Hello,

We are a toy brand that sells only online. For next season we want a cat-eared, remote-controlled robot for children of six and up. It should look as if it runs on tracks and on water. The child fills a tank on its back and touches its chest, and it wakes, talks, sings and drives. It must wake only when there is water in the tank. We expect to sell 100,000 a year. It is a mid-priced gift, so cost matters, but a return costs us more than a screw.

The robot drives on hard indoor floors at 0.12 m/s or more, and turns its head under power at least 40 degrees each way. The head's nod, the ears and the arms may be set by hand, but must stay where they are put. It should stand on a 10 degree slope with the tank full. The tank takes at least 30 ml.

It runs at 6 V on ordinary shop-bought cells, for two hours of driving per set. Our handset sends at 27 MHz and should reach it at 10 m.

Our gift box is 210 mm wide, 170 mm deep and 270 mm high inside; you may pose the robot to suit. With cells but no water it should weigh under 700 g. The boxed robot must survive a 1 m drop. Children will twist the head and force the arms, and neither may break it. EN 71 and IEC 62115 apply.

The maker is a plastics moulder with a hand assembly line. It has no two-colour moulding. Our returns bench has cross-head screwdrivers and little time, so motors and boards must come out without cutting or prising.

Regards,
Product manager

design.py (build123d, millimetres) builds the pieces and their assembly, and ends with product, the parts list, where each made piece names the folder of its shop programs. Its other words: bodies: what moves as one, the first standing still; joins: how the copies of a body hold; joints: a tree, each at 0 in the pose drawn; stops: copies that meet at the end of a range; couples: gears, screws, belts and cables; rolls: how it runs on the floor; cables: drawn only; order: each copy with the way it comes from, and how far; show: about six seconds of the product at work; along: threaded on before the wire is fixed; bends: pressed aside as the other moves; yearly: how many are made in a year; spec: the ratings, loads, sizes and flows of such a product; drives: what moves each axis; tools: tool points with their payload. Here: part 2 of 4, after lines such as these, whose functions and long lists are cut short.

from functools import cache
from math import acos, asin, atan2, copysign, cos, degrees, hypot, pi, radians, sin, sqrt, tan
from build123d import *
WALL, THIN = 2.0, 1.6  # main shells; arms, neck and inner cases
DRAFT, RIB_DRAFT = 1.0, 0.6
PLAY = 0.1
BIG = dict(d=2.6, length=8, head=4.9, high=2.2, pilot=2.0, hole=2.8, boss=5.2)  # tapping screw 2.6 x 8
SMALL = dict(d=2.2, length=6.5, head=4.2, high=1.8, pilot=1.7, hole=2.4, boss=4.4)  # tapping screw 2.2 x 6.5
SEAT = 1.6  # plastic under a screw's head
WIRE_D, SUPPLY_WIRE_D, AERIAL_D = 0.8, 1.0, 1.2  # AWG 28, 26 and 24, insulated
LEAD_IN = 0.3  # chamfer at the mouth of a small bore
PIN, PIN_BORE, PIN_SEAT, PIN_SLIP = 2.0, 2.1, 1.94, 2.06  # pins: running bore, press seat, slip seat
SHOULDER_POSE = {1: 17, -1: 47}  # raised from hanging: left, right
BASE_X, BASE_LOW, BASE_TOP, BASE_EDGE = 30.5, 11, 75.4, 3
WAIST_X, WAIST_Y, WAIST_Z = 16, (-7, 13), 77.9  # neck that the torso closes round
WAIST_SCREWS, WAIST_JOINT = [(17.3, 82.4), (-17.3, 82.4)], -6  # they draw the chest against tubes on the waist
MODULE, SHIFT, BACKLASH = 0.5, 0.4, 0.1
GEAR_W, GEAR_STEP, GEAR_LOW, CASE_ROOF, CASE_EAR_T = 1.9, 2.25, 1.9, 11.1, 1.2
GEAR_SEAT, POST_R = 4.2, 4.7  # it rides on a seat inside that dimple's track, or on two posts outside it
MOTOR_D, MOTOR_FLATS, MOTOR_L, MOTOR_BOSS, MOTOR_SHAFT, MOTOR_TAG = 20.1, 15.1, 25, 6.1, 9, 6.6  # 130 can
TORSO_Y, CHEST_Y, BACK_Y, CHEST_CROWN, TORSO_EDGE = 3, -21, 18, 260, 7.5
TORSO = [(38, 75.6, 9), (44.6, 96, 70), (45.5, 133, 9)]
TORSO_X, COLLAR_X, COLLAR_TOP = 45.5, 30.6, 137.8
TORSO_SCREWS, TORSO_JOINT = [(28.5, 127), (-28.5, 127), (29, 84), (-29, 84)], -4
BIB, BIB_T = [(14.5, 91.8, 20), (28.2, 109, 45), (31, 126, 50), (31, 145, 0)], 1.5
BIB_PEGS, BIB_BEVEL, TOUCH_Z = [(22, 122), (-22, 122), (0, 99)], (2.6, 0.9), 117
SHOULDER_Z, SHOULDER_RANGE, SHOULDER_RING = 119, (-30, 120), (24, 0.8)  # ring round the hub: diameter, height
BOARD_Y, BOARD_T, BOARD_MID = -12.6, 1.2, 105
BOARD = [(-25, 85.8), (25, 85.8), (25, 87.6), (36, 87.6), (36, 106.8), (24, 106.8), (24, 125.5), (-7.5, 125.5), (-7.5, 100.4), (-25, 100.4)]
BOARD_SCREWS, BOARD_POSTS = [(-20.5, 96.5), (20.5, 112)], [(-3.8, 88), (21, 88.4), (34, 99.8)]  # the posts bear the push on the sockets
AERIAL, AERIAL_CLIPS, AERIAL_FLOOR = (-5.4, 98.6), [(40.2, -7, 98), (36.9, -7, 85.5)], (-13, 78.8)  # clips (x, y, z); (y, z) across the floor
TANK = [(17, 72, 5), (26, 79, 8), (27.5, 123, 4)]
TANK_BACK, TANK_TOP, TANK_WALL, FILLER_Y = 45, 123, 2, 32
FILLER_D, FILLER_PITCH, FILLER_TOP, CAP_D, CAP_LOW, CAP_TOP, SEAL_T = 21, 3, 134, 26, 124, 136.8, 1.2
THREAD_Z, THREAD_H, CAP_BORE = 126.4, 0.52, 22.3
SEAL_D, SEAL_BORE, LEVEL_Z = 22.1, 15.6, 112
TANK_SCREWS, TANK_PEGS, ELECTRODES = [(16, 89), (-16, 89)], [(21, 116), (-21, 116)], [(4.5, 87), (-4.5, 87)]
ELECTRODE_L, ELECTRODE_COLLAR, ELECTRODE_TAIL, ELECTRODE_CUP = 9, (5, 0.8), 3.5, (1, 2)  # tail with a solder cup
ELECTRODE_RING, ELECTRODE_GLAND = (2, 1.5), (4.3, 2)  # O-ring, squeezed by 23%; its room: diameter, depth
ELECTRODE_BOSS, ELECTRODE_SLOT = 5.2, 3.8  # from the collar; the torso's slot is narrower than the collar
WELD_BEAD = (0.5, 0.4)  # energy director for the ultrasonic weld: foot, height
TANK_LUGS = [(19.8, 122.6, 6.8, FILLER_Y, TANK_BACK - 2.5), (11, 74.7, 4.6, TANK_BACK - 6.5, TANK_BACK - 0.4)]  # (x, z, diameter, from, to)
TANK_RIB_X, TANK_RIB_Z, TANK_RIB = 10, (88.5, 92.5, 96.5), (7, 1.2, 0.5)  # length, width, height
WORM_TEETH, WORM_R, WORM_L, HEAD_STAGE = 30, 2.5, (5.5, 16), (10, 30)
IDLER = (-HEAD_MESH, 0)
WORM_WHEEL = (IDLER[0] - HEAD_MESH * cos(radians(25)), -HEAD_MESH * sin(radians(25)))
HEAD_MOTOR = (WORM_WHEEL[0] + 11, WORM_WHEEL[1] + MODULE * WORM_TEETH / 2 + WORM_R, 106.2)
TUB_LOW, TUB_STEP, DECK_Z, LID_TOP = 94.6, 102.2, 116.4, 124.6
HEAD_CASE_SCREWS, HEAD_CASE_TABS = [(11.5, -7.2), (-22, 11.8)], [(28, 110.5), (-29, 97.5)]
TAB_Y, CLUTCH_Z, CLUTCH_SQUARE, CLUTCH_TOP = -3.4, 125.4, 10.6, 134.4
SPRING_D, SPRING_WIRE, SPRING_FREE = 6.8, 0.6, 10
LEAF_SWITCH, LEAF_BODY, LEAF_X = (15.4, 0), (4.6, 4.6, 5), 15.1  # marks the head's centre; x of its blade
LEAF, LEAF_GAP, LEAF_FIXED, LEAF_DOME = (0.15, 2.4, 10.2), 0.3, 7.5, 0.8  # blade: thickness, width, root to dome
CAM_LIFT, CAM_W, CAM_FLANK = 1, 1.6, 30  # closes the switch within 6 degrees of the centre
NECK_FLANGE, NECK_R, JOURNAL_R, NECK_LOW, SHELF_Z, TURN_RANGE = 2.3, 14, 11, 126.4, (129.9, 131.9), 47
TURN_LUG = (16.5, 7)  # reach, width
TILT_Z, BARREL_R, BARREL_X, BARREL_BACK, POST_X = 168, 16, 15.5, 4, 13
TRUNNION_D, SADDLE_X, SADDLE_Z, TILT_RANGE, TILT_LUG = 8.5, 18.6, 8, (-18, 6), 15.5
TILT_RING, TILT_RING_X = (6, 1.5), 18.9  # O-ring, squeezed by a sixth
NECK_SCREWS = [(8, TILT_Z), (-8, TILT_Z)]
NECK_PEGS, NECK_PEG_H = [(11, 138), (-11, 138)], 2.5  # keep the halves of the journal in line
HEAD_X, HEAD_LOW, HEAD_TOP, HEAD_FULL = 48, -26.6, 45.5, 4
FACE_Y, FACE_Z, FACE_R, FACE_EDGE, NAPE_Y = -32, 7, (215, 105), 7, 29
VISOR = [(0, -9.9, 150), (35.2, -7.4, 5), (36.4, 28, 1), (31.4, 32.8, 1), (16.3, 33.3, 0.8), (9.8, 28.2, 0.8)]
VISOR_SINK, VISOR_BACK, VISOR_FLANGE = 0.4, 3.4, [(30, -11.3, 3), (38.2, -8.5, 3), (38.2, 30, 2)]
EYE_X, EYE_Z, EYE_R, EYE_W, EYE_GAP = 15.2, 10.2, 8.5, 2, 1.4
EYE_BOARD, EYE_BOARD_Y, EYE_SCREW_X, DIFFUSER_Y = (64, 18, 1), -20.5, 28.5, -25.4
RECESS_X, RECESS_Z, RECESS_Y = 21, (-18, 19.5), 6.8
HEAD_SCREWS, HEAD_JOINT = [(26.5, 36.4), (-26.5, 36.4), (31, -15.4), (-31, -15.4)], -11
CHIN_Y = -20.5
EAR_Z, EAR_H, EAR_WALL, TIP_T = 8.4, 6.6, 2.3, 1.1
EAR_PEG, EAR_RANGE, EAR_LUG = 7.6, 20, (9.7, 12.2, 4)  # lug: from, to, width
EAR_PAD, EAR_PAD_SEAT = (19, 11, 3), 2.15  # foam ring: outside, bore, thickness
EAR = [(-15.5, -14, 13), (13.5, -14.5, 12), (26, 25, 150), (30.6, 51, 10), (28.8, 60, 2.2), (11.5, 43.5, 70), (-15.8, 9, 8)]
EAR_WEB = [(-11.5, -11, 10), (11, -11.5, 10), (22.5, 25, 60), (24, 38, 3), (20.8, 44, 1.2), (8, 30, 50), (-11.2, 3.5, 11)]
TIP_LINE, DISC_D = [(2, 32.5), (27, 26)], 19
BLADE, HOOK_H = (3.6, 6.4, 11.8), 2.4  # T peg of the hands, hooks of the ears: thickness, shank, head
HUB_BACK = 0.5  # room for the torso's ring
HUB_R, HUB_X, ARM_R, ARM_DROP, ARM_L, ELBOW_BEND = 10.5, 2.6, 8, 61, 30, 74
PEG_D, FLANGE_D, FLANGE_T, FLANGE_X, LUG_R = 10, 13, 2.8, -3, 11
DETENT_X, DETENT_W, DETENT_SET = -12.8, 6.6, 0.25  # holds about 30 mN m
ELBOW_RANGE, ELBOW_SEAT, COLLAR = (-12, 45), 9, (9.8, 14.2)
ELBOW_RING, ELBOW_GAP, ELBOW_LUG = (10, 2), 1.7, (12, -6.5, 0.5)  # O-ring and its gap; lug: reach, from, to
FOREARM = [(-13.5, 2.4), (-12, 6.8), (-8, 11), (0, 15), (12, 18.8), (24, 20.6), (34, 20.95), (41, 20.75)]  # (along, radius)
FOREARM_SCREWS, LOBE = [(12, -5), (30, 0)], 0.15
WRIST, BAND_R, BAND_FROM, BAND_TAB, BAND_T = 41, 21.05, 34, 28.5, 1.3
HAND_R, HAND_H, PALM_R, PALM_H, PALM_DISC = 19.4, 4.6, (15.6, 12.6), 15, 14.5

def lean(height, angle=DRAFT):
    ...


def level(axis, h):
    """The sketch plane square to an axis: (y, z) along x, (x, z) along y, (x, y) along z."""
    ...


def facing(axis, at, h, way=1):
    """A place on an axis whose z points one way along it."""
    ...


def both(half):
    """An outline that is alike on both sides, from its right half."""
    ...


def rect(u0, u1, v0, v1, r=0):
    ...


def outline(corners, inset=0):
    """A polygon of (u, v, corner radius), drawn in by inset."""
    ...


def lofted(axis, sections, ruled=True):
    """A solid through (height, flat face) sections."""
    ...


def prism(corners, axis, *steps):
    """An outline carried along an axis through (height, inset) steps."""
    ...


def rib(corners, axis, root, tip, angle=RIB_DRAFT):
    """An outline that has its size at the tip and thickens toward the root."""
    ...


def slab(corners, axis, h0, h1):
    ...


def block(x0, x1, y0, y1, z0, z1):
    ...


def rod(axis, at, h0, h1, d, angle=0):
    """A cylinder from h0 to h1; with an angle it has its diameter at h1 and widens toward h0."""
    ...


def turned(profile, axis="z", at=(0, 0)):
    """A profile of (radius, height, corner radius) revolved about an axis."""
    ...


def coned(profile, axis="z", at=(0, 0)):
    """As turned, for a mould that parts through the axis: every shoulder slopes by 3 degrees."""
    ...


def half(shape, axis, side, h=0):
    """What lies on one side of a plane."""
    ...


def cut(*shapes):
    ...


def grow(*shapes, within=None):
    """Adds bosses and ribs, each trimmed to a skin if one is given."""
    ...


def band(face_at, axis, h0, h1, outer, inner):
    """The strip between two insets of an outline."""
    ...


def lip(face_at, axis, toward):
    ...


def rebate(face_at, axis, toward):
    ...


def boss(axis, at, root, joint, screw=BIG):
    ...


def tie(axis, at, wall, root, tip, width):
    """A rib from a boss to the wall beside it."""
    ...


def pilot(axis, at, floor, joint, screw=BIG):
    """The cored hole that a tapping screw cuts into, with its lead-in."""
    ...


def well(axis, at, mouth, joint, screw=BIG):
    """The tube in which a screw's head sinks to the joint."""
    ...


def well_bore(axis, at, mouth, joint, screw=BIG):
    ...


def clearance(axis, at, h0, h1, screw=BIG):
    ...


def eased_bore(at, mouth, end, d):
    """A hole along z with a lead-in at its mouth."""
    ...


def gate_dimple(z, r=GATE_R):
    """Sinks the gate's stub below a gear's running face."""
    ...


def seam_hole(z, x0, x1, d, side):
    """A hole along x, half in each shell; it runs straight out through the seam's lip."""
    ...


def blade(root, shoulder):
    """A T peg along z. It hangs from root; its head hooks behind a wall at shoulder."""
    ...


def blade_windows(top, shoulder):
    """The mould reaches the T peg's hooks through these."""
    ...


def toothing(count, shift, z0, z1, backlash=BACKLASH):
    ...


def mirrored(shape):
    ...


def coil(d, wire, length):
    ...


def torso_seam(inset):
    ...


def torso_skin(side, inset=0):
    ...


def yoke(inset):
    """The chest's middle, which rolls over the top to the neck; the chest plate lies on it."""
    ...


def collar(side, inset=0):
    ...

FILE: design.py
def torso_notches(side):
    """Openings that run out at the seam: neck, centre switch, shoulders and waist."""
    end = WAIST_Y[side > 0] - TORSO_Y + side * PLAY
    return [rod("z", (0, 0), SHELF_Z[1] + 0.25, 145, 2 * NECK_R + 0.5), rod("z", (0, 0), SHELF_Z[0] - 1, SHELF_Z[1] + 1, 2 * JOURNAL_R + 0.3),
            rib(rect(NECK_R + 0.3, LEAF_X + 2.4, SHELF_Z[0] - 1, SHELF_Z[1] + 1), "y", -side, side * (LEAF[1] / 2 + 0.6)),
            *(hole for s in (1, -1) for hole in seam_hole(SHOULDER_Z, s * (TORSO_X - 3), s * (TORSO_X + 2), PEG_D + 0.2, side)),
            rib(rect(-WAIST_X - PLAY, WAIST_X + PLAY, BASE_TOP - 2, WAIST_Z + 1), "y", -2 * side, end)]


def lug_reach(angle, length, width):
    """How far the leading corner of a stop lug stands from its starting line, once turned by angle."""
    return length * sin(radians(angle)) + width / 2 * cos(radians(angle))


def neck_shelf(side):
    """The neck's bearing, and in front the two plates that stop its lug."""
    shelf = [rib(rect(-20, 20, SHELF_Z[0] + 0.1, SHELF_Z[1] - 0.1), "y", 25 * side, 0, 0.5)]
    if side < 0:
        shelf += [rib(rect(s * lug_reach(TURN_RANGE, *TURN_LUG), s * (TORSO_SCREWS[0][0] - 2), SHELF_Z[0] - 1.9, SHELF_Z[0] + 0.3), "y", -25, -7)
                  for s in (1, -1)]
    return shelf


def shoulder_ribs(side):
    """The detent springs' keys and the shoulders' stops."""
    root, ribs = 25 * side, []
    stop = SHOULDER_Z + LUG_R * sin(radians(-SHOULDER_RANGE[0] if side > 0 else SHOULDER_RANGE[1] - 90))
    for s in (1, -1):
        x, wall = s * (TORSO_X + DETENT_X), s * (TORSO_X - 1)
        ribs += [rib(rect(x - s * 1.2, wall, SHOULDER_Z - 0.6, SHOULDER_Z + 0.6), "y", root, side * 12.2),
                 rib(rect(x - s * 1.4, x - s * 0.1, SHOULDER_Z - 3.5, SHOULDER_Z + 3.5), "y", root, side * 9),
                 rib(rect(x + s * (DETENT_W + 0.5), wall, stop, stop + 2.5), "y", root, side * 6)]
    return ribs


def torso_shell(side):
    with BuildPart() as part:
        add(torso_skin(side))
        grow(collar(side))
        grow(*(rod("x", (0, SHOULDER_Z), s * (TORSO_X - 8), s * (TORSO_X + 2), SHOULDER_RING[0]) for s in (1, -1)),
             within=torso_skin(side, -SHOULDER_RING[1]))
        cut(torso_skin(side, WALL))
        if side < 0:
            grow(lip(torso_seam, "y", 1) - block(-COLLAR_X - 0.5, COLLAR_X + 0.5, -1, 3, 125, 140))
        else:
            cut(rebate(torso_seam, "y", 1) - block(-COLLAR_X, COLLAR_X, -2, 3, 125, 140))
        cut(collar(side, WALL))
        grow(*neck_shelf(side), within=collar(side, WALL / 2))
        grow(*shoulder_ribs(side), within=torso_skin(side, WALL / 2))
    return part.part


def chest_holes():
    return [*(rod("y", at, CHEST_Y - 1, CHEST_Y + 4.5, 3.1) for at in BIB_PEGS), rod("y", (0, TOUCH_Z), CHEST_Y - 1, CHEST_Y + 3, TOUCH_SPRING[0] + 1.2)]


def make_torso_front():
    with BuildPart() as part:
        add(torso_shell(-1))
        for places, joint, screw in ((TORSO_SCREWS, TORSO_JOINT, BIG), (BOARD_SCREWS, BOARD_Y, SMALL), (HEAD_CASE_TABS, TAB_Y, BIG)):
            for x, z in places:
                floor = CHEST_Y + x * x / 2 / CHEST_CROWN + (WALL + 1.2 if abs(z - 104) > 19 else 1.6)
                grow(boss("y", (x, z), CHEST_Y, joint, screw), within=torso_skin(-1, WALL / 2))
                cut(pilot("y", (x, z), floor, joint, screw))
        inside, joint = torso_skin(-1, WALL / 2), WAIST_JOINT - TORSO_Y
        grow(*(rod("y", at, CHEST_Y, BOARD_Y, 2, DRAFT) for at in BOARD_POSTS), within=inside)
        for at in WAIST_SCREWS:
            grow(boss("y", at, CHEST_Y, joint), tie("y", at, (at[0], TORSO[0][1]), CHEST_Y, AERIAL_FLOOR[0] - AERIAL_D, 1.4), within=inside)
            cut(pilot("y", at, joint - 7.5, joint))
        for x, y, z in AERIAL_CLIPS:
            for s in (1, -1):
                fin = rib(rect(s * (x - 1.9), s * TORSO_X, z - 0.6, z + 0.6), "y", CHEST_Y, y + 2)
                grow(fin - rib(rect(s * x - AERIAL_D / 2 + 0.05, s * x + AERIAL_D / 2 - 0.05, z - 2, z + 2), "y", y + 2, y - AERIAL_D / 2), within=inside)
        cut(*torso_notches(-1), *chest_holes())
    return part.part


def back_holes():
    """For the tank's screws and pegs, and a slot that passes the electrodes' plug and tails; its rim holds their collars in."""
    h, (x, z), r = (BACK_Y - WALL, BACK_Y + 1), ELECTRODES[0], ELECTRODE_SLOT / 2
    return [*(clearance("y", at, *h) for at in TANK_SCREWS), *(rod("y", at, *h, 3.2) for at in TANK_PEGS),
            slab(rect(-x - r, x + r, z - r, z + r, r - 0.1), "y", *h)]


def make_torso_rear():
    with BuildPart() as part:
        add(torso_shell(1))
        for at in TORSO_SCREWS:
            grow(well("y", at, 0, TORSO_JOINT), well("y", at, BACK_Y, TORSO_JOINT) & (torso_skin(1, WALL / 2) + collar(1, WALL / 2)))
            cut(well_bore("y", at, BACK_Y + 1, TORSO_JOINT), clearance("y", at, TORSO_JOINT, TORSO_JOINT + 2))
        cut(*torso_notches(1), *back_holes())
    return part.part


def make_chest_plate():
    with BuildPart() as part:
        face, edge = yoke(-BIB_T), prism(both(BIB), "y", (1, 0), (CHEST_Y - 3, lean(CHEST_Y)))
        add(face & edge)
        rim = [e for e in part.edges() if e.center().Y < -1 and all(skin.shell().distance_to(e @ 0.5) < 0.01 for skin in (face, edge))]
        foot = min(rim, key=lambda e: e.center().Z)  # the bevel runs on all round from here
        chamfer(foot, *BIB_BEVEL, reference=part.faces().sort_by(SortBy.AREA).filter_by(lambda f: foot in f.edges())[-1])
        cut(yoke(-0.04), rod("z", (0, 0), SHELF_Z[1], 145, 2 * NECK_R + 0.5))
        for x, z in BIB_PEGS:
            back = CHEST_Y + x * x / 2 / CHEST_CROWN
            grow(rod("y", (x, z), back - 0.7, back + 2.4, 3))
    return part.part


def make_detent_spring():
    """Two bars press on the flats of the shoulder's twelve-sided peg. Along z."""
    grip = PEG_D * cos(radians(15)) / 2 - DETENT_SET
    with BuildPart() as part:
        with BuildSketch():
            RectangleRounded(24.2, 2 * grip + 2.6, 1)
            with Locations((13, 0), (-13, 0)):
                Rectangle(2.4, 4.2)
            RectangleRounded(21.2, 2 * grip, 0.6, mode=Mode.SUBTRACT)
            with Locations((14.1, 0), (-14.1, 0)):
                Rectangle(4, 1.4, mode=Mode.SUBTRACT)
        extrude(amount=DETENT_W, taper=RIB_DRAFT)
    return part.part


board_point = lambda x, z: (x, z - BOARD_MID)  # the chips face the chest, the sockets the back


def make_main_board():
    with BuildPart() as part:
        add(slab([(*board_point(x, z), 0.8) for x, z in BOARD], "z", 0, BOARD_T))
        cut(*(clearance("z", board_point(*at), 0, BOARD_T, SMALL) for at in BOARD_SCREWS))
    return part.part


TOUCH_SPRING = (9, 0.45, BOARD_Y - CHEST_Y + 0.03)


def make_touch_spring():
    return coil(*TOUCH_SPRING)


# ======== Tank, in the torso's frame ========

TANK_RIM, ELECTRODE_Y = BACK_Y + TANK_WALL, BACK_Y + ELECTRODE_COLLAR[1] + 0.05


@cache
def tank_skin(inset=0):
    """Widest at the filler's axis, where the mould parts; bevelled toward the rear."""
    rear = [(u - 4.2, v + (4 if v < 100 else -0.6), r) for u, v, r in TANK]
    first = inset - lean(FILLER_Y - TANK_RIM, 0.7) if inset else lean(FILLER_Y - TANK_RIM, 0.7)
    with BuildPart() as skin:
        add(lofted("y", [(TANK_RIM, outline(both(TANK), first)), (FILLER_Y, outline(both(TANK), inset)),
                         (TANK_BACK - 6 - inset / 3, outline(both(TANK), inset + 0.2)), (TANK_BACK - inset, outline(both(rear), inset * 0.7))]))
        if not inset:
            fillet(skin.faces().sort_by(Axis.Y)[-1].edges(), 1.2)
    return skin.part


def filler_bore():
    return rod("z", (0, FILLER_Y), FILLER_TOP, TANK_TOP - 3, FILLER_D - 4.4, RIB_DRAFT)


def thread(root, way, turns):
    """A bottle thread, right hand, that stands outward (1) or inward (-1) from a radius."""
    with BuildSketch(Plane.XZ) as section:
        Polygon((root - way * 0.3, -0.85), (root + way * THREAD_H, -0.35), (root + way * THREAD_H, 0.35), (root - way * 0.3, 0.85), align=None)
    return Solid.sweep(section.sketch.face(), Wire([Edge.make_helix(FILLER_PITCH, FILLER_PITCH * turns, root)]), is_frenet=True)


def make_tank_body():
    panel, (length, width, high) = rect(-15, 15, LEVEL_Z - 9, LEVEL_Z + 6, 1.5), TANK_RIB
    with BuildPart() as part:
        add(tank_skin())
        grow(turned([(0, TANK_TOP - 1), (FILLER_D / 2, TANK_TOP - 1), (FILLER_D / 2, FILLER_TOP - 0.5), (FILLER_D / 2 - 0.5, FILLER_TOP),
                     (0, FILLER_TOP)], "z", (0, FILLER_Y)))
        grow(Pos(0, FILLER_Y, THREAD_Z) * thread(FILLER_D / 2, 1, 2))
        grow(prism(panel, "y", (TANK_BACK - 0.5, -0.8), (TANK_BACK + 0.8, 0)))
        for s in (1, -1):
            for x, z, d, start, end in TANK_LUGS:
                grow(turned([(0, start), (d / 2, start), (d / 2 - lean(end - start), end, 0.8), (0, end)], "y", (s * x, z)))
            for z in TANK_RIB_Z:
                grow(Pos(s * TANK_RIB_X, 0, z) * Rot(0, s * 45, 0) * prism(rect(-length / 2, length / 2, -width / 2, width / 2, 0.4), "y",
                                                                           (TANK_BACK - 0.5, -0.2), (TANK_BACK + high, 0.1)))
        cut(tank_skin(TANK_WALL), filler_bore())
        with BuildSketch(level("y", TANK_BACK + 0.8)):  # the level line
            with Locations((0, LEVEL_Z)):
                with GridLocations(2.6, 1, 10, 1):
                    Rectangle(1.5, 1)
        extrude(amount=0.3, mode=Mode.SUBTRACT)
    return part.part


def electrode_seat(at):
    """Room for the collar, then the O-ring's gland and the pin's bore, each with a lead-in."""
    collar, gland, deep, r = ELECTRODE_COLLAR[0] / 2 + PLAY, ELECTRODE_GLAND[0] / 2, ELECTRODE_GLAND[1], PIN_BORE / 2
    steps = [(0, BACK_Y - ELECTRODE_Y), (collar, BACK_Y - ELECTRODE_Y), (collar, 0), (gland + 0.1, 0), (gland, LEAD_IN), (gland, deep), (r + LEAD_IN, deep),
             (r, deep + LEAD_IN), (r, ELECTRODE_BOSS), (0, ELECTRODE_BOSS)]
    return facing("y", at, ELECTRODE_Y) * turned(steps)


def make_tank_back(welded=True):
    """As moulded it has a bead all round its land; the weld melts this into the gap beside the spigot."""
    spigot_inset, (foot, high) = TANK_WALL - lean(FILLER_Y - TANK_RIM, 0.7) + PLAY, WELD_BEAD
    plan, ridge, (gland, deep) = (lambda inset: outline(both(TANK), inset)), spigot_inset - 0.8, ELECTRODE_GLAND
    with BuildPart() as part:
        add(prism(both(TANK), "y", (BACK_Y, 0.2), (TANK_RIM, 0.15)))
        grow(band(plan, "y", TANK_RIM, TANK_RIM + 1.4, spigot_inset, spigot_inset + 1.1))
        if welded:
            grow(band(plan, "y", TANK_RIM, TANK_RIM + foot * high / 2 / PLAY, spigot_inset - PLAY, spigot_inset + 0.5))
        else:
            flank = lambda s: prism(both(TANK), "y", (TANK_RIM, ridge + s * foot / 2), (TANK_RIM + high, ridge + s * 0.02))
            grow(flank(-1) - flank(1))
        for at in TANK_SCREWS:
            grow(boss("y", at, BACK_Y + 1, BACK_Y + 8.2))
            cut(pilot("y", at, BACK_Y + 6.9, BACK_Y))
        for at in ELECTRODES:
            grow(rod("y", at, BACK_Y + 1, ELECTRODE_Y + deep + 1.5, gland + 3, RIB_DRAFT), rod("y", at, BACK_Y + 1, ELECTRODE_Y + ELECTRODE_BOSS, 4.6, RIB_DRAFT))
            cut(electrode_seat(at))
        grow(*(rod("y", at, BACK_Y + 1, BACK_Y - WALL, 3) for at in TANK_PEGS))
    return part.part


def electrode_profile():
    r, (collar, thick), (cup, deep) = PIN / 2, ELECTRODE_COLLAR, ELECTRODE_CUP
    end = -thick - ELECTRODE_TAIL
    return [(0, end + deep), (cup / 2, end + deep), (cup / 2, end), (r, end), (r, -thick), (collar / 2, -thick), (collar / 2, 0), (r, 0),
            (r, ELECTRODE_L - LEAD_IN), (r - LEAD_IN, ELECTRODE_L), (0, ELECTRODE_L)]


def make_electrode():
    """Origin on the collar, which shuts in the O-ring. The wire is soldered in before the pin is pushed home."""
    with BuildPart() as part:
        add(turned(electrode_profile()))
    return part.part


CAP_ROOF = FILLER_TOP + SEAL_T - 0.2  # squeezes the washer by a sixth


def make_tank_cap():
    r, bore = CAP_D / 2, CAP_BORE / 2
    with BuildPart() as part:
        grooves = [p for z in (CAP_LOW + 3, CAP_LOW + 6) for p in ((r - (z - CAP_LOW) * 0.05, z), (r - (z - CAP_LOW) * 0.05 - 0.12, z + 0.12))]
        add(turned([(bore + 0.08, CAP_LOW), (r, CAP_LOW), *grooves, (r - 0.65, CAP_TOP, 1.3), (7, CAP_TOP), (6.4, CAP_TOP - 0.5), (0, CAP_TOP - 0.5),
                    (0, CAP_ROOF), (bore + 0.08 - lean(CAP_ROOF - CAP_LOW), CAP_ROOF)]))
        grow(Pos(0, 0, THREAD_Z - 1.25) * thread(bore, -1, 1.5))
    return part.part


def make_cap_washer():
    with BuildPart() as part:
        with BuildSketch():
            Circle(SEAL_D / 2)
            Circle(SEAL_BORE / 2, mode=Mode.SUBTRACT)
        extrude(amount=SEAL_T)
    return part.part


# ======== Head drive, in the torso's frame ========

MX, MY, MZ = HEAD_MOTOR
WX, WY = WORM_WHEEL
DECK_TOP, LID_ROOF, FLAT = DECK_Z + 1.5, LID_TOP - 1.5, MOTOR_FLATS / 2 + 0.05
MOTOR_BAY = rect(MX - 0.05, MX + MOTOR_L + 0.1, MY - FLAT, MY + FLAT)
WORM_BAY = [(MX - 1.5, WY - 8.5, 7), (MX - 1.5, MY + 3.6, 0), (WX - 8.5, MY + 3.6, 2), (WX - 8.5, WY - 8.5, 8)]
LID = [(8.4, -8.4, 8), (8.4, 8.4, 8), (IDLER[0] - 7, 8.4, 6), (WX - 4, WY, 3), (WX - 4, -8.4, 3)]
IDLER_Z, PIN_TOP, STUB_D, WORM_STUB = DECK_TOP + 0.3, LID_TOP - 0.2, 2.4, 4


def tub_part(corners, low, wall):
    return prism([(u, v, r or 0.3) for u, v, r in corners], "z", (low, -wall), (DECK_Z, -wall - lean(DECK_Z - low, RIB_DRAFT)))


def tub_slots():
    """The motor's bosses and tags drop into these."""
    w = MOTOR_BOSS / 2 + 0.1
    return [rib(rect(x - 2.5, x + 2.5, MY - w, MY + w), "z", DECK_Z + 1, low) for x,
            low in ((MX - 0.5, MZ - w), (MX + MOTOR_L + 0.5, MZ - MOTOR_TAG - 1.4))]


def make_head_case():
    with BuildPart() as part:
        grow(tub_part(MOTOR_BAY, TUB_LOW, 1.4), tub_part(WORM_BAY, TUB_STEP - 1.4, 1.4))
        for (x, z), inner in zip(HEAD_CASE_TABS, (MX + MOTOR_L + 1, WX - 6)):
            x0, x1 = sorted((inner, x + copysign(3.3, x)))
            grow(rib(rect(x0, x1, TAB_Y, TAB_Y + SEAT), "z", DECK_Z, z - 3.3, 0.5))
        for at in HEAD_CASE_SCREWS:
            grow(rod("z", at, DECK_Z, DECK_Z - 7, SMALL["boss"], RIB_DRAFT), rib(rect(at[0] - 0.9, at[0] + 0.9, at[1], MY), "z", DECK_Z, DECK_Z - 7))
        cut(tub_part(MOTOR_BAY, MZ - MOTOR_D / 2 - 0.05, 0), tub_part(WORM_BAY, TUB_STEP, 0), *tub_slots())
        grow(rod("z", WORM_WHEEL, TUB_STEP - 0.5, MZ - 1.35, WORM_STUB + 1.6, RIB_DRAFT),
             turned([(0, MZ - 2), (WORM_STUB / 2, MZ - 2), (WORM_STUB / 2, MZ + 1.2), (WORM_STUB / 2 - LEAD_IN, MZ + 1.5), (0, MZ + 1.5)], "z", WORM_WHEEL))
        grow(rib(rect(IDLER[0] - 0.9, MX - 1, -0.8, 0.8), "z", TUB_STEP - 0.5, DECK_Z))  # under the idler's pin
        cut(eased_bore(WORM_WHEEL, MZ + 1.5, PIN_TOP - 22, PIN_SEAT), *(pilot("z", at, DECK_Z - 7, DECK_Z, SMALL) for at in HEAD_CASE_SCREWS))
        cut(*(clearance("y", at, TAB_Y - 1, TAB_Y + 3) for at in HEAD_CASE_TABS))
    return part.part


def case_ears():
    """The lid's flange, out to both screws."""
    with BuildSketch() as ears:
        for at, root in zip(HEAD_CASE_SCREWS, ((4, -4.5), (-13, 4))):
            SlotCenterPoint(((at[0] + root[0]) / 2, (at[1] + root[1]) / 2), at, 5.4)
    return ears.sketch


def make_head_deck():
    with BuildPart() as part:
        with BuildSketch(Plane.XY.offset(DECK_Z)):
            for corners in (MOTOR_BAY, WORM_BAY, LID):
                add(outline([(u, v, r or 0.3) for u, v, r in corners], -1.5))
            add(case_ears())
            with Locations(LEAF_SWITCH):
                Rectangle(LEAF_BODY[0] + 2.4, LEAF_BODY[1] + 2.4)
        extrude(amount=DECK_TOP - DECK_Z)
        with BuildSketch(Plane.XY.offset(DECK_TOP)):  # socket of the centre switch
            with Locations(LEAF_SWITCH):
                Rectangle(LEAF_BODY[0] + 2.4, LEAF_BODY[1] + 2.4)
                Rectangle(LEAF_BODY[0] + PLAY, LEAF_BODY[1] + PLAY, mode=Mode.SUBTRACT)
        extrude(amount=2.6)
        grow(rod("z", IDLER, DECK_Z, IDLER_Z - 0.15, GEAR_SEAT), *(rod("z", (0, v), DECK_Z, IDLER_Z + GEAR_STEP - 0.15, 1.7) for v in (POST_R, -POST_R)))
        grow(rod("z", (0, 0), DECK_Z, OUTPUT_Z + 4, STUB_D, RIB_DRAFT))  # the clutch gear turns on it
        cut(rod("z", WORM_WHEEL, DECK_Z - 1, DECK_TOP + 1, 6.8), eased_bore(IDLER, IDLER_Z - 0.15, DECK_Z, PIN_SEAT))
        cut(*(clearance("z", at, DECK_Z, DECK_TOP, SMALL) for at in HEAD_CASE_SCREWS))
    return part.part


def make_head_lid():
    ends = (IDLER_Z + GEAR_W + 0.3, IDLER_Z + GEAR_STEP + GEAR_W + 0.3)  # of the bosses over the worm wheel and the idler
    with BuildPart() as part:
        add(prism(LID, "z", (DECK_TOP, -1.4), (LID_TOP, -1.3)))
        with BuildSketch(Plane.XY.offset(DECK_TOP)):
            add(case_ears())
        extrude(amount=1.2)
        cut(prism(LID, "z", (DECK_TOP, -0.1), (LID_ROOF, 0)))
        grow(rod("z", WORM_WHEEL, PIN_TOP + 1, ends[0], 3.8), rod("z", IDLER, PIN_TOP + 1, ends[1], 3.8))
        grow(block(LID[0][0] + 0.5, LEAF_X - 0.5, -2, 2, DECK_TOP + LEAF_BODY[2] + PLAY, LID_TOP))  # keeps the centre switch in its socket
        cut(rod("z", (0, 0), LID_ROOF - 1, LID_TOP + 1, 9.2), *(eased_bore(at, end, PIN_TOP + PLAY, PIN_SLIP) for at, end in zip((WORM_WHEEL, IDLER), ends)))
        cut(*(clearance("z", at, DECK_TOP, LID_TOP, SMALL) for at in HEAD_CASE_SCREWS))
    return part.part


WORM_LEAD = pi * MODULE


def worm_bore():
    return turned([(0, 2), (PIN_SEAT / 2, 2), (PIN_SEAT / 2, MOTOR_SHAFT + 0.5), (0, MOTOR_SHAFT + 0.5)])


def make_worm():
    """One start, right hand; origin on the motor's face, along its shaft."""
    start, end = WORM_L
    tip, root, flank = WORM_R + MODULE, WORM_R - 1.25 * MODULE, tan(radians(20))
    gap = lambda r: WORM_LEAD / 4 + 0.03 + (r - WORM_R) * flank
    with BuildSketch(Plane.XZ) as section:
        Polygon((root, -gap(root)), (tip + 0.1, -gap(tip + 0.1)), (tip + 0.1, gap(tip + 0.1)), (root, gap(root)), align=None)
    groove = Solid.sweep(section.sketch.face(), Wire([Edge.make_helix(WORM_LEAD, WORM_LEAD, WORM_R)]), is_frenet=True)
    with BuildPart() as part:
        add(rod("z", (0, 0), start, end, 2 * tip))
        for k in range(3, 12):
            cut(Pos(0, 0, k * WORM_LEAD - WORM_LEAD) * groove)
        grow(rod("z", (0, 0), 2.2, start, 2 * root - 0.05))
        cut(worm_bore())
    return part.part


WORM_PINION, WORM_GATE_R = IDLER_Z - MZ - 0.2, 4.8


def worm_wheel_bore():
    """It runs on the case's stub at the wheel and on the steel pin at the pinion, and is relieved between."""
    r, pin, top = WORM_STUB / 2 + 0.05, PIN_BORE / 2, WORM_PINION + GEAR_W + 0.35
    return turned([(0, -1.2), (r + LEAD_IN, -1.2), (r, LEAD_IN - 1.2), (r, 1.8), (r - 0.45, 2.6), (r - 0.65, top - 4.4), (pin, top - 3.8), (pin, top), (0, top)])


def make_worm_wheel():
    """Origin in the plane of the worm."""
    pinion = WORM_PINION
    with BuildPart() as part:
        add(toothing(WORM_TEETH, 0, -1.2, 1.2, 0.5))
        grow(rod("z", (0, 0), 1, pinion, 6.2, RIB_DRAFT), toothing(HEAD_STAGE[0], SHIFT, pinion, pinion + GEAR_W + 0.35))
        cut(worm_wheel_bore(), gate_dimple(-1.2, WORM_GATE_R))
    return part.part


def ratchet(z):
    """Three ridges across the clutch face: six teeth with 45 degree flanks."""
    return [slab([(-0.9, z - 0.2, 0), (0.9, z - 0.2, 0), (0.15, z + 0.6, 0), (-0.15, z + 0.6, 0)], "x", s * 2.7, s * 4.2).rotate(Axis.Z, a)
            for a in (0, 60, 120) for s in (1, -1)]


OUTPUT_Z = IDLER_Z + GEAR_STEP


def make_clutch_gear():
    with BuildPart() as part:
        add(toothing(HEAD_STAGE[1], -SHIFT, OUTPUT_Z, OUTPUT_Z + GEAR_W))
        grow(rod("z", (0, 0), OUTPUT_Z + 1, LID_ROOF - 0.15, 11.5))  # bears under the lid
        grow(rod("z", (0, 0), OUTPUT_Z + 1, CLUTCH_Z, 9), *ratchet(CLUTCH_Z), rod("z", (0, 0), CLUTCH_Z, CLUTCH_TOP, 4.8, RIB_DRAFT))
        cut(rod("z", (0, 0), OUTPUT_Z - 1, OUTPUT_Z + 4.4, STUB_D + 0.12, RIB_DRAFT), pilot("z", (0, 0), CLUTCH_TOP - 7.2, CLUTCH_TOP, SMALL))
        cut(gate_dimple(OUTPUT_Z))
    return part.part


CLUTCH_H = 3


def make_clutch_disc():
    with BuildPart() as part:
        with BuildSketch(Plane.XY.offset(CLUTCH_Z)):
            RectangleRounded(CLUTCH_SQUARE, CLUTCH_SQUARE, 0.5)
            Circle(2.6, mode=Mode.SUBTRACT)
        extrude(amount=CLUTCH_H)
        cut(*(slab([(-0.95, CLUTCH_Z - 0.2, 0), (0.95, CLUTCH_Z - 0.2, 0), (0.15, CLUTCH_Z + 0.66, 0), (-0.15, CLUTCH_Z + 0.66, 0)], "x", -4.4,
                   4.4).rotate(Axis.Z, a) for a in (0, 60, 120)))
    return part.part


CLUTCH_SPRING = (SPRING_D, SPRING_WIRE, CLUTCH_TOP - CLUTCH_Z - CLUTCH_H)


def make_clutch_spring():
    return coil(*CLUTCH_SPRING)


# ======== Neck, in the torso's frame ========

POST_LOW, POST_BACK = 143, BARREL_BACK + BARREL_R - 3
NECK_LUGS = (SHELF_Z[0] - NECK_FLANGE + 0.1, SHELF_Z[0] - 0.35)  # from, to


@cache
def neck_skin(side, inset=0):
    groove = (SHELF_Z[0] - 0.15, SHELF_Z[1] + 0.25)
    if inset:
        column = [(0, NECK_LOW + inset), (JOURNAL_R - inset, NECK_LOW + inset), (JOURNAL_R - inset, groove[1] + 0.1 + inset),
                  (NECK_R - inset, groove[1] + 0.1 + inset), (NECK_R - inset, TILT_Z - 4), (0, TILT_Z - 4)]
    else:
        column = [(0, NECK_LOW), (JOURNAL_R, NECK_LOW), (JOURNAL_R, groove[0] - NECK_FLANGE), (NECK_R - 0.5, groove[0] - NECK_FLANGE),
                  (NECK_R - 0.5, groove[0]), (JOURNAL_R, groove[0]), (JOURNAL_R, groove[1] + 0.1), (NECK_R, groove[1] + 0.1), (NECK_R, TILT_Z - 4),
                  (0, TILT_Z - 4)]
    r, back = BARREL_R - inset, BARREL_BACK * (side > 0)
    drum = [(-side * 3, TILT_Z - r - 0.05, 0), (side * (back + r), TILT_Z - r + lean(back + r, 0.7), r - 0.5),
            (side * (back + r), TILT_Z + r - lean(back + r, 0.7), r - 0.5), (-side * 3, TILT_Z + r + 0.05, 0)]
    with BuildPart() as skin:
        add(slab(drum, "x", -20, 20))
        add(prism(rect(-BARREL_X, BARREL_X, 140, 200), "y", (0, inset), (side * 25, inset + lean(25, 0.7))), mode=Mode.INTERSECT)
        grow(half(coned(column), "y", side))
        if side > 0:
            grow(prism(both([(POST_X + 0.6, POST_LOW, 2.2), (POST_X - 1, TILT_Z - 2, 2.2)]), "y", (0, inset),
                       (POST_BACK - 1 - inset, inset + lean(POST_BACK)), (POST_BACK - inset, inset + (1.2 if not inset else 0.5))))
    return skin.part


def neck_notches():
    s = CLUTCH_SQUARE / 2 + 0.06
    return [slab([(s + 0.05, 0, 0), (s, s, 0), (-s, s, 0), (-s - 0.05, 0, 0), (-s, -s, 0), (s, -s, 0)], "z", NECK_LOW - 1, NECK_LOW + THIN + 1)]


def centre_cam(side):
    """Half of the low ridge that presses the centre switch. It lies above the torso's shelf, where the blade is long."""
    crest, z, drop = LEAF_X - LEAF_DOME + CAM_LIFT, DECK_TOP + LEAF_BODY[2] + LEAF[2], 2.2
    foot = side * (0.3 + drop / tan(radians(CAM_FLANK)))
    ridge = slab([(crest, 0, 0), (crest, side * 0.3, 0), (crest - drop, foot, 0), (crest - drop, 0, 0)], "z", z - CAM_W, z + CAM_W)
    return ridge & prism(rect(0, 20, z - CAM_W / 2, z + CAM_W / 2), "y", (0, 0), (foot, lean(foot)))


def neck_half(side):
    root, land, end = TILT_RING[0] / 2, TRUNNION_D / 2 - PLAY, TILT_RING_X + 2.4
    trunnion = [(land, TILT_RING_X - 1), (root, TILT_RING_X - 1), (root, TILT_RING_X + 1), (root + 0.5, TILT_RING_X + 1), (root + 0.5, end), (0, end)]
    with BuildPart() as part:
        add(neck_skin(side))
        grow(half(coned([*((r, -x) for r, x in reversed(trunnion)), *trunnion], "x", (0, TILT_Z)), "y", side))
        grow(centre_cam(side))
        cut(neck_skin(side, THIN), rod("x", (0, TILT_Z), -TILT_RING_X - 1, TILT_RING_X + 1, 2.4), *neck_notches())
    return part.part


def barrel_wire_notch():
    """On the seam, so that the eye lead is laid in with its plugs before the neck is shut."""
    return rib(rect(-1.6, 1.6, TILT_Z + BARREL_R - THIN - 1, TILT_Z + BARREL_R + 1), "y", 1, -2, DRAFT)

def neck_peg(at):
    r, tip = PIN / 2, PIN / 2 - lean(NECK_PEG_H, RIB_DRAFT)
    return turned([(0, 0), (r, 0), (tip, NECK_PEG_H - LEAD_IN), (tip - LEAD_IN, NECK_PEG_H), (0, NECK_PEG_H)], "y", at)


def neck_socket(at):
    """Cored down to the wall."""
    r = PIN_BORE / 2
    return turned([(0, 0), (r + LEAD_IN, 0), (r, LEAD_IN), (r - lean(NECK_R, RIB_DRAFT), NECK_R), (0, NECK_R)], "y", at) & neck_skin(1, THIN)


def make_neck_front():
    with BuildPart() as part:
        add(neck_half(-1))
        grow(rib(rect(-TURN_LUG[1] / 2, TURN_LUG[1] / 2, *NECK_LUGS), "y", -NECK_R + 1.5, -TURN_LUG[0]))  # stop lug
        for s in (1, -1):  # tilt stops
            for t in (1, -1):
                grow(block(s * (BARREL_X - 1), s * (SADDLE_X + 1), -3, 0, TILT_Z + t * (TILT_LUG - 2.8), TILT_Z + t * TILT_LUG))
        for at in NECK_SCREWS:
            grow(well("y", at, -BARREL_R, 0, SMALL), within=neck_skin(-1, THIN / 2))
            cut(well_bore("y", at, -BARREL_R - 1, 0, SMALL), clearance("y", at, -2, 0, SMALL))
        for at in NECK_PEGS:
            grow(rod("y", at, -NECK_R, 0, PIN, RIB_DRAFT), tie("y", at, (copysign(NECK_R, at[0]), at[1]), -NECK_R, 0, THIN),
                 within=neck_skin(-1, THIN / 2))
            grow(neck_peg(at))
        cut(barrel_wire_notch())
    return part.part


def neck_wire_notch():
    return block(-2, 2, CLUTCH_SQUARE / 2, JOURNAL_R - THIN - 0.6, NECK_LOW - 1, NECK_LOW + THIN + 1)


def make_neck_rear():
    with BuildPart() as part:
        add(neck_half(1))
        for at in NECK_SCREWS:
            grow(boss("y", at, 25, 0, SMALL), within=neck_skin(1, THIN / 2))
            cut(pilot("y", at, BARREL_BACK + BARREL_R - THIN, 0, SMALL))
        for at in NECK_PEGS:
            grow(boss("y", at, NECK_R, 0, SMALL), within=neck_skin(1, THIN / 2))
            cut(neck_socket(at))
        cut(neck_wire_notch())
    return part.part


# ======== Head: origin on the tilt axis ========

def head_seam(inset, chin=0):
    """A full oval; chin draws its lower edge in further."""
    a, low, top = HEAD_X - inset, HEAD_LOW + inset + chin, HEAD_TOP - inset
    fine = [Vector(a * copysign(abs(sin(t)) ** (2 / HEAD_FULL), sin(t)),
                   (low + top) / 2 - (top - low) / 2 * copysign(abs(cos(t)) ** (2 / HEAD_FULL), cos(t)))
            for t in (atan2(copysign(abs(sin(s)) ** 1.75, sin(s)), copysign(abs(cos(s)) ** 1.75, cos(s)))
                      for s in (2 * pi * k / 32 for k in range(32)))]
    return Face(Wire([Edge.make_spline(fine, periodic=True, parameters=list(range(33)))]))


@cache
def face_crown(inset):
    """All that lies behind the doubly curved face."""
    across, up = FACE_R
    arc = lambda z: Vector(0, FACE_Y + up - sqrt((up - inset) ** 2 - z * z), FACE_Z + z)
    edges = [Edge.make_three_point_arc(arc(-48), arc(0), arc(48)),
             *Wire.make_polygon([arc(48), (0, 12, FACE_Z + 48), (0, 12, FACE_Z - 48), arc(-48)], close=False).edges()]
    pivot = Axis((0, FACE_Y + across, 0), (0, 0, 1))
    return Solid.revolve(Face(Wire(edges)).rotate(pivot, -20), 40, pivot)


@cache
def head_skin(side, inset=0):
    with BuildPart() as skin:
        if side < 0:
            add(lofted("y", [(y, head_seam(inset + d)) for y, d in ((0, 0), (-17, 1.2), (-34, 3.8))], False))
            add(face_crown(inset), mode=Mode.INTERSECT)
            fillet(skin.faces().sort_by(Axis.Y)[0].edges(), FACE_EDGE - inset)
        else:
            knee = NAPE_Y - 7 - inset * 0.4
            add(lofted("y", [(0, head_seam(inset)), (knee, head_seam(inset + 1.6, 2.6)), (NAPE_Y - inset, head_seam(inset * 0.45 + 8.6, 1.6))]))
            fillet([e for e in skin.edges() if e.is_closed and e.center().Y > 1], 4.5 - inset)
    return skin.part


def visor_window(inset=0, y0=-20, y1=-36):
    return prism(both(VISOR), "y", (y0, inset + 0.1), (y1, inset - 0.1))


def chin_opening():
    shape = [(NECK_R + 1.5, 3, 0), (-NECK_R - 1.5, 3, 0), (-NECK_R - 1.2, CHIN_Y, NECK_R + 0.8), (NECK_R + 1.2, CHIN_Y, NECK_R + 0.8)]
    return slab(shape, "z", HEAD_LOW - 3, HEAD_LOW + 7.5)


def ear_slots(side):
    """For each ear the hole of its peg, and the notch whose ends stop its lug."""
    inner, outer, width = EAR_LUG
    low, top = EAR_Z - outer - 0.4, EAR_Z - inner * cos(radians(EAR_RANGE)) + 1
    return [hole for s in (1, -1) for hole in (*seam_hole(EAR_Z, s * (HEAD_X - 4), s * (HEAD_X + 2), EAR_PEG, side),
                                               rib(rect(s * (HEAD_X - 4), s * (HEAD_X + 2), low, top), "y", -3 * side,
                                                   side * lug_reach(EAR_RANGE, outer, width)))]


def make_head_front():
    with BuildPart() as part:
        add(head_skin(-1))
        cut(head_skin(-1, WALL), rebate(head_seam, "y", -1))
        for at in HEAD_SCREWS:
            grow(boss("y", at, FACE_Y, HEAD_JOINT), within=head_skin(-1, WALL / 2))
            cut(pilot("y", at, -21.5 if at[1] > 0 else -23.5, HEAD_JOINT))
        cut(visor_window() - face_crown(WALL + 0.4), chin_opening(), *ear_slots(-1))
    return part.part


def nape_recess(inset=0):
    """The recess round the barrel and the neck's post; a negative inset gives the outside of its walls."""
    low, top = RECESS_Z
    shape = both([(BARREL_X + 0.3, HEAD_LOW - 8, 0), (BARREL_X + 0.3, low, 1), (RECESS_X, low, 2.5), (RECESS_X, top, 2.5)])
    rim = both([(BARREL_X + 0.8, HEAD_LOW - 8, 0), (BARREL_X + 0.8, low - 1.2, 1), (RECESS_X + 3.4, low - 1.2, 3), (RECESS_X + 3.4, top + 2.2, 3)])
    return lofted("y", [(RECESS_Y + inset, outline(shape, inset)), (NAPE_Y + 1, outline(rim, inset))])


def barrel_window():
    return rib(rect(-BARREL_X - 0.2, BARREL_X + 0.2, HEAD_LOW - 8, BARREL_R + 1.8), "y", RECESS_Y + 1, -2)


def make_head_rear():
    floor = RECESS_Y - WALL
    with BuildPart() as part:
        add(head_skin(1))
        cut(head_skin(1, WALL))
        grow(lip(head_seam, "y", -1))
        grow(nape_recess(-WALL), within=head_skin(1, WALL / 2))
        for at in HEAD_SCREWS:
            grow(well("y", at, 0, HEAD_JOINT), well("y", at, NAPE_Y, HEAD_JOINT) & head_skin(1, WALL / 2))
        for s in (1, -1):
            x = s * SADDLE_X
            grow(rib(rect(x - 1.9, x + 1.9, -SADDLE_Z, SADDLE_Z), "y", floor + 1, 0),
                 *(boss("y", (x, t * SADDLE_Z), floor + 1, 0, SMALL) for t in (1, -1)))
            grow(rib(rect(x - 1.3, x + 1.3, TILT_LUG - 3, TILT_LUG + 1), "y", floor + 1, TILT_LUG * sin(radians(TILT_RANGE[1]))))  # the nod ends here
            cut(*(pilot("y", (x, t * SADDLE_Z), floor + 0.8, 0, SMALL) for t in (1, -1)))
        cut(nape_recess(), barrel_window(), rod("x", (0, 0), -SADDLE_X - 3, SADDLE_X + 3, TRUNNION_D), *ear_slots(1))
        for at in HEAD_SCREWS:
            cut(well_bore("y", at, NAPE_Y + 1, HEAD_JOINT), clearance("y", at, HEAD_JOINT, HEAD_JOINT + 2))
    return part.part


def make_saddle():
    """Shuts a trunnion of the neck against the rear shell and squeezes its O-ring. Origin on the tilt axis."""
    r = TRUNNION_D / 2
    with BuildPart() as part:
        with BuildSketch(Plane.XZ):
            SlotCenterToCenter(2 * SADDLE_Z, 4.8, rotation=90)
            with GridLocations(1, 2 * SADDLE_Z, 1, 2):
                Circle(SMALL["hole"] / 2, mode=Mode.SUBTRACT)
        extrude(amount=SEAT)
        grow(half(rod("x", (0, 0), -3, 3, 2 * r + 3.4), "y", -1) & prism(rect(-2.4, 2.4, -9, 9), "y", (0, 0), (-7, lean(7))))
        cut(rod("x", (0, 0), -3, 3, TRUNNION_D))
    return part.part


def eye_arcs(play, y0, y1):
    """Four half rings, narrower toward the face."""
    arcs = []
    for s in (1, -1):
        at = (s * EYE_X, EYE_Z)
        ring = rod("y", at, y0, y1, 2 * (EYE_R + play), RIB_DRAFT) - rod("y", at, y0, y1, 2 * (EYE_R - EYE_W - play), -RIB_DRAFT)
        arcs += (ring - prism(rect(-30, 30, EYE_Z - EYE_GAP / 2 + play, EYE_Z + EYE_GAP / 2 - play), "y", (y1, 0),
                              (y0, lean(y1 - y0, RIB_DRAFT)))).solids()
    return arcs


def make_visor():
    with BuildPart() as part:
        add((visor_window(PLAY) & face_crown(VISOR_SINK)) - face_crown(VISOR_BACK))
        grow((slab(both(VISOR_FLANGE), "y", -36, -15) & face_crown(WALL + 0.04)) - face_crown(VISOR_BACK))  # flange behind the shell
        for s in (1, -1):
            grow(boss("y", (s * EYE_SCREW_X, EYE_Z), -28, EYE_BOARD_Y, SMALL))
            grow(rod("y", (s * EYE_X, EYE_Z), FACE_Y + 2, DIFFUSER_Y - 0.05, 3, RIB_DRAFT))  # holds the diffuser
            cut(pilot("y", (s * EYE_SCREW_X, EYE_Z), EYE_BOARD_Y - 6.3, EYE_BOARD_Y, SMALL))
        cut(*eye_arcs(PLAY, DIFFUSER_Y, FACE_Y - 1))
    return part.part


def make_eye_diffuser():
    """A milky plate that spreads the lamps' light into the four arcs of the eyes."""
    with BuildPart() as part:
        with BuildSketch(level("y", DIFFUSER_Y)):
            with Locations((0, EYE_Z)):
                SlotCenterToCenter(2 * EYE_X, 2 * EYE_R + 2)
        extrude(amount=-1.4)
        grow(*eye_arcs(0, DIFFUSER_Y, FACE_Y - 1), within=face_crown(VISOR_SINK))
        grow(*(rod("y", (x, EYE_Z + z), DIFFUSER_Y + 1, EYE_BOARD_Y, 2, RIB_DRAFT) for x in (-7, 7) for z in (-6.5, 6.5)))
    return part.part


def make_eye_board():
    with BuildPart() as part:
        with BuildSketch():
            RectangleRounded(*EYE_BOARD[:2], 1)
            with GridLocations(2 * EYE_SCREW_X, 1, 2, 1):
                Circle(SMALL["hole"] / 2, mode=Mode.SUBTRACT)
        extrude(amount=EYE_BOARD[2])
    return part.part


# ======== Ears: the left one, origin at its disc on the head's side ========

DISC_SEAT = EAR_H - 1


def ear_skin(inset=0):
    steps = [(0, inset), (2.6 - inset * 0.3, inset + 0.15), (EAR_H - 0.7 - inset, 1.9 + inset * 0.6)]
    return prism(EAR, "x", *steps)


def tip_zone():
    """Above the line where the tip begins."""
    (y0, z0), (y1, z1) = TIP_LINE
    return [(2 * y0 - y1, 2 * z0 - z1, 0), (2 * y1 - y0, 2 * z1 - z0, 0), (50, 70, 0), (-25, 70, 0)]


def ear_blade(shape):
    return Plane(origin=(0, 0, 0), x_dir=(0, 1, 0), z_dir=(1, 0, 0)).location * shape


EAR_HOOK = -WALL - 0.35


def ear_windows():
    """The peg's bore, and the windows over its hooks."""
    return [rod("x", (0, 0), EAR_H, EAR_HOOK, EAR_PEG - 4, RIB_DRAFT), *(ear_blade(w) for w in blade_windows(EAR_H, EAR_HOOK))]


def web_window():
    return prism(EAR_WEB, "x", (-1, -0.3), (EAR_H, -0.15))


def make_left_ear():
    r, end = EAR_PEG / 2 - PLAY, EAR_HOOK - HOOK_H
    inner, outer, width = EAR_LUG
    peg = [(0, end), (r - 0.1, end), (r, -WALL - 0.1), (r, 0), (r + 0.15, DISC_SEAT - 1), (0, DISC_SEAT - 1)]
    with BuildPart() as part:
        add(ear_skin())
        cut(prism(tip_zone(), "x", (-1, 0.1), (EAR_H, -0.05)))
        grow(ear_skin(TIP_T + 0.05), prism(EAR_WEB, "x", (EAR_H - 3, -0.1), (EAR_H, 0.05)))
        cut(ear_skin(EAR_WALL))
        grow(rod("x", (0, 0), EAR_H - 2, EAR_PAD_SEAT, DISC_D + 2), turned(peg, "x"), ear_blade(blade(DISC_SEAT - 1, EAR_HOOK)))
        grow(rib(rect(-width / 2, width / 2, -outer, -inner), "x", EAR_H - 2, -WALL))  # stop lug
        cut(rod("x", (0, 0), DISC_SEAT, EAR_H + 1, DISC_D + 0.15), *ear_windows())
    return part.part


def make_left_ear_tip():
    with BuildPart() as part:
        add(ear_skin())
        add(prism(tip_zone(), "x", (-1, 0.15), (EAR_H, 0.25)), mode=Mode.INTERSECT)
        cut(ear_skin(TIP_T), web_window())
    return part.part


def make_right_ear():
    return mirrored(make_left_ear())


def make_right_ear_tip():
    return mirrored(make_left_ear_tip())


def make_ear_pad():
    """Self-adhesive foam; it rubs on the head and keeps the ear where it is set. Along z."""
    outside, bore, thickness = EAR_PAD
    return coil(outside, (outside - bore) / 2, thickness)


def make_ear_disc():
    """A domed imitation screw head, along z."""
    r = DISC_D / 2
    with BuildPart() as part:
        add(turned([(0, 1.6), (5, 1.3), (r - 2, 0), (r, 0), (r - 0.05, 1), (r - 2.3, 2.2), (r - 2.4, 2.6), (3.6, 3.5, 14), (0, 3.5)]))
        cut(rib(rect(2.8 - r, r - 2.8, -0.55, 0.55), "z", 4, 2.7, 5))
    return part.part


# ======== Upper arms: the left one, origin on the shoulder axis at the torso's side ========

ARM_LINE = Plane((HUB_X, 0, 0), x_dir=(0, -1, 0), z_dir=(cos(radians(ARM_DROP)), 0, -sin(radians(ARM_DROP))))  # z runs down the arm, x forward
ARM_SCREW = tuple(ARM_LINE.from_local_coords((0, 0, 13)))[::2]
ARM_END, ELBOW_FLANGE = ARM_L - ELBOW_SEAT - ELBOW_GAP, ARM_L - ELBOW_SEAT + THIN


@cache
def upper_arm_skin(side, inset=0):
    down = ARM_LINE.location * Rot(0, 0, 90 - 90 * side)
    back = HUB_BACK + inset
    r, peg, flange, tip = HUB_R - inset, PEG_D / 2, FLANGE_D / 2, ELBOW_FLANGE + FLANGE_T
    with BuildPart() as skin:
        add(coned([(0, back - 0.25), (r, back - 0.25), (r, r + 0.6, r - inset - 0.6), (0, r + 1.1)], "x"))
        if inset:
            grow(half(down * coned([(0, 0), (ARM_R - inset, 0), (ARM_R - inset, ARM_END - inset), (peg - inset, ARM_END - inset),
                                    (peg - inset, tip - inset), (0, tip - inset)]), "x", 1, back + 0.4))
            grow(rod("x", (0, 0), DETENT_X + inset, back + 1, 2 * (peg - inset - 0.15)))
        else:
            grow(half(down * coned([(0, 0), (ARM_R, 0), (ARM_R, ARM_END), (peg, ARM_END), (peg, ELBOW_FLANGE), (flange, ELBOW_FLANGE), (flange, tip),
                                    (0, tip)]), "x", 1, back + 0.4))
            grow(coned([(0, FLANGE_X - FLANGE_T - 0.2), (flange, FLANGE_X - FLANGE_T - 0.2), (flange, FLANGE_X), (peg, FLANGE_X), (peg, back + 1),
                        (0, back + 1)], "x"))
    return skin.part


@cache
def upper_arm(side):
    with BuildPart() as part:
        add(upper_arm_skin(side))
        with BuildSketch(level("x", FLANGE_X - 1)):  # a detent every 30 degrees
            RegularPolygon(PEG_D / 2, 12, rotation=SHOULDER_POSE[1] - 15)
        extrude(amount=DETENT_X - FLANGE_X + 1)
        cut(turned([(0, DETENT_X - 1), (FLANGE_D, DETENT_X - 1), (FLANGE_D, DETENT_X + 0.7), (0, DETENT_X + 0.02)], "x"))
        split(bisect_by=Plane.XZ, keep=Keep.TOP if side < 0 else Keep.BOTTOM)
        cut(upper_arm_skin(side, THIN))
        if side < 0:
            lug = ARM_LINE.location * rib(rect(*ELBOW_LUG[1:], ELBOW_FLANGE + 0.25, ELBOW_FLANGE + FLANGE_T - 0.25), "x", 0, ELBOW_LUG[0])
            grow(lug - upper_arm_skin(side, THIN))
            grow(boss("y", ARM_SCREW, -ARM_R, 0, SMALL), within=upper_arm_skin(side, THIN / 2))
            cut(pilot("y", ARM_SCREW, -ARM_R + 1.5, 0, SMALL))
        else:
            quarter = slab([(0, 0.12, 0), (LUG_R, 0, 0), (LUG_R, -LUG_R, LUG_R - 1), (0, -LUG_R, 0)], "x", -10, 0)  # the shoulder's stop lug
            grow((quarter & rib(rect(FLANGE_X - FLANGE_T + 0.1, FLANGE_X - 0.25, -LUG_R - 1, 1), "y", 0, LUG_R)) - upper_arm_skin(side, THIN))
            grow(half(well("y", ARM_SCREW, ARM_R, 0, SMALL), "y", 1), within=upper_arm_skin(side, THIN / 2))
            cut(well_bore("y", ARM_SCREW, HUB_R, 0, SMALL), clearance("y", ARM_SCREW, 0, 2, SMALL))
    return part.part


def make_left_arm_front():
    return upper_arm(-1)


def make_left_arm_rear():
    return upper_arm(1)


def make_right_arm_front():
    return mirrored(upper_arm(-1))


def make_right_arm_rear():
    return mirrored(upper_arm(1))


# ======== Forearms: origin at the elbow, z toward the hand, y up; both arms share the pieces ========

SOCKET = Plane((0, 0, 0), x_dir=(-1, 0, 0), z_dir=(0, sin(radians(ELBOW_BEND)), -cos(radians(ELBOW_BEND))))  # z runs up the upper arm, y forward


def lobed(r, of=None, start=0):
    """A rounded triangle with a corner down; of is the outer radius that it follows, start the angle where its curve begins."""
    lobe = LOBE * (of or r) ** 3 / (BAND_R ** 2 + 0.6 * (of or r) ** 2)
    points = [Vector(0, -(r + lobe * cos(3 * a))).rotate(Axis.Z, degrees(a)) for a in (radians(start + 20 * k) for k in range(18))]
    return Face(Wire([Edge.make_spline(points, periodic=True, parameters=list(range(19)))]))


@cache
def forearm_skin(inset=0):
    line, sections = Edge.make_spline([Vector(*p) for p in FOREARM]), []
    for k in range(19):
        point, way = line.position_at(k / 18), line.tangent_at(k / 18)
        moved = point + Vector(way.Y, -way.X) * inset
        sections.append((moved.X if k < 18 else WRIST + 1, lobed(moved.Y, point.Y)))
    top = WRIST - inset
    return lofted("z", sections, False) & slab([(-30, -30, 0), (30, -30, 0), (30, top - lean(30, RIB_DRAFT), 0), (0, top, 0),
                                                (-30, top - lean(30, RIB_DRAFT), 0)], "y", -30, 30)


def socket_bores():
    seat = ELBOW_SEAT
    return [SOCKET.location * turned([(0, seat - 2.2), (PEG_D / 2 + PLAY, seat - 2.2), (PEG_D / 2 + PLAY, seat), (ARM_R + 0.2, seat),
                                      (ARM_R + 0.2, 22), (0, 22)]),
            block(-BLADE[0] / 2 - 0.2, BLADE[0] / 2 + 0.2, -BLADE[1] / 2 - PLAY, BLADE[1] / 2 + PLAY, WRIST - 3, WRIST + 1)]


def forearm(side):
    radius, top = COLLAR
    stop = lug_reach(ELBOW_RANGE[1], ELBOW_LUG[0], 2 * ELBOW_LUG[2])
    inside = forearm_skin(THIN / 2)
    with BuildPart() as part:
        add(forearm_skin())
        cut(forearm_skin(THIN))
        grow((SOCKET.location * turned([(0, 4), (radius, 4), (radius, top, 1), (0, top)])) - inside)
        grow(SOCKET.location * rib(rect(-radius, radius, ELBOW_SEAT - 1.55, top + 2), "x", -18 * side, 0, 0.7), within=inside)
        grow(SOCKET.location * rib(rect(6.5, 12.5, ELBOW_SEAT - THIN - FLANGE_T + 0.4, ELBOW_SEAT - 1), "x", -18 * side, -side * stop), within=inside)  # ends the swivel
        for t, v in FOREARM_SCREWS:
            at = (v, t)
            if side > 0:
                grow(boss("x", at, 25, 0, SMALL), within=inside)
                cut(pilot("x", at, 14.5 if t < 20 else 18, 0, SMALL))
            else:
                grow(well("x", at, -25, 0, SMALL), within=inside)
                cut(well_bore("x", at, -25, 0, SMALL), clearance("x", at, -2, 0, SMALL))
        split(bisect_by=Plane.YZ, keep=Keep.TOP if side > 0 else Keep.BOTTOM)
        cut(*socket_bores())
    return part.part


def make_forearm_shell():
    return forearm(1)


def make_forearm_cover():
    return forearm(-1)


HAND_Z = WRIST + 1.3
HAND_HOOK = WRIST - THIN - 0.15


def band_skin(out, z0, z1):
    return lofted("z", [(z0, lobed(BAND_R + out + lean(WRIST - z0, 0.7), BAND_R)),
                        (z1, lobed(BAND_R + out + lean(WRIST - z1, 0.7) * (z1 < WRIST), BAND_R))])


def band_gaps():
    """Between the three tabs at the band's rear edge."""
    gap = both([(15.5, BAND_TAB - 1, 0), (11, BAND_FROM, 0.8)])
    return [slab(gap, "y", 0, -30).rotate(Axis.Z, a) for a in (0, 120, 240)]


def make_wrist_band():
    with BuildPart() as part:
        add(lofted("z", [(z, lobed(BAND_R + BAND_T + out, BAND_R)) for z, out in ((BAND_TAB, 0.15), (HAND_Z - 0.8, 0), (HAND_Z, -0.8))]))
        cut(band_skin(0, BAND_TAB - 1, WRIST + 0.05), lofted("z", [(z, lobed(HAND_R + 0.15, BAND_R)) for z in (WRIST - 1, HAND_Z + 1)]), *band_gaps())
    return part.part
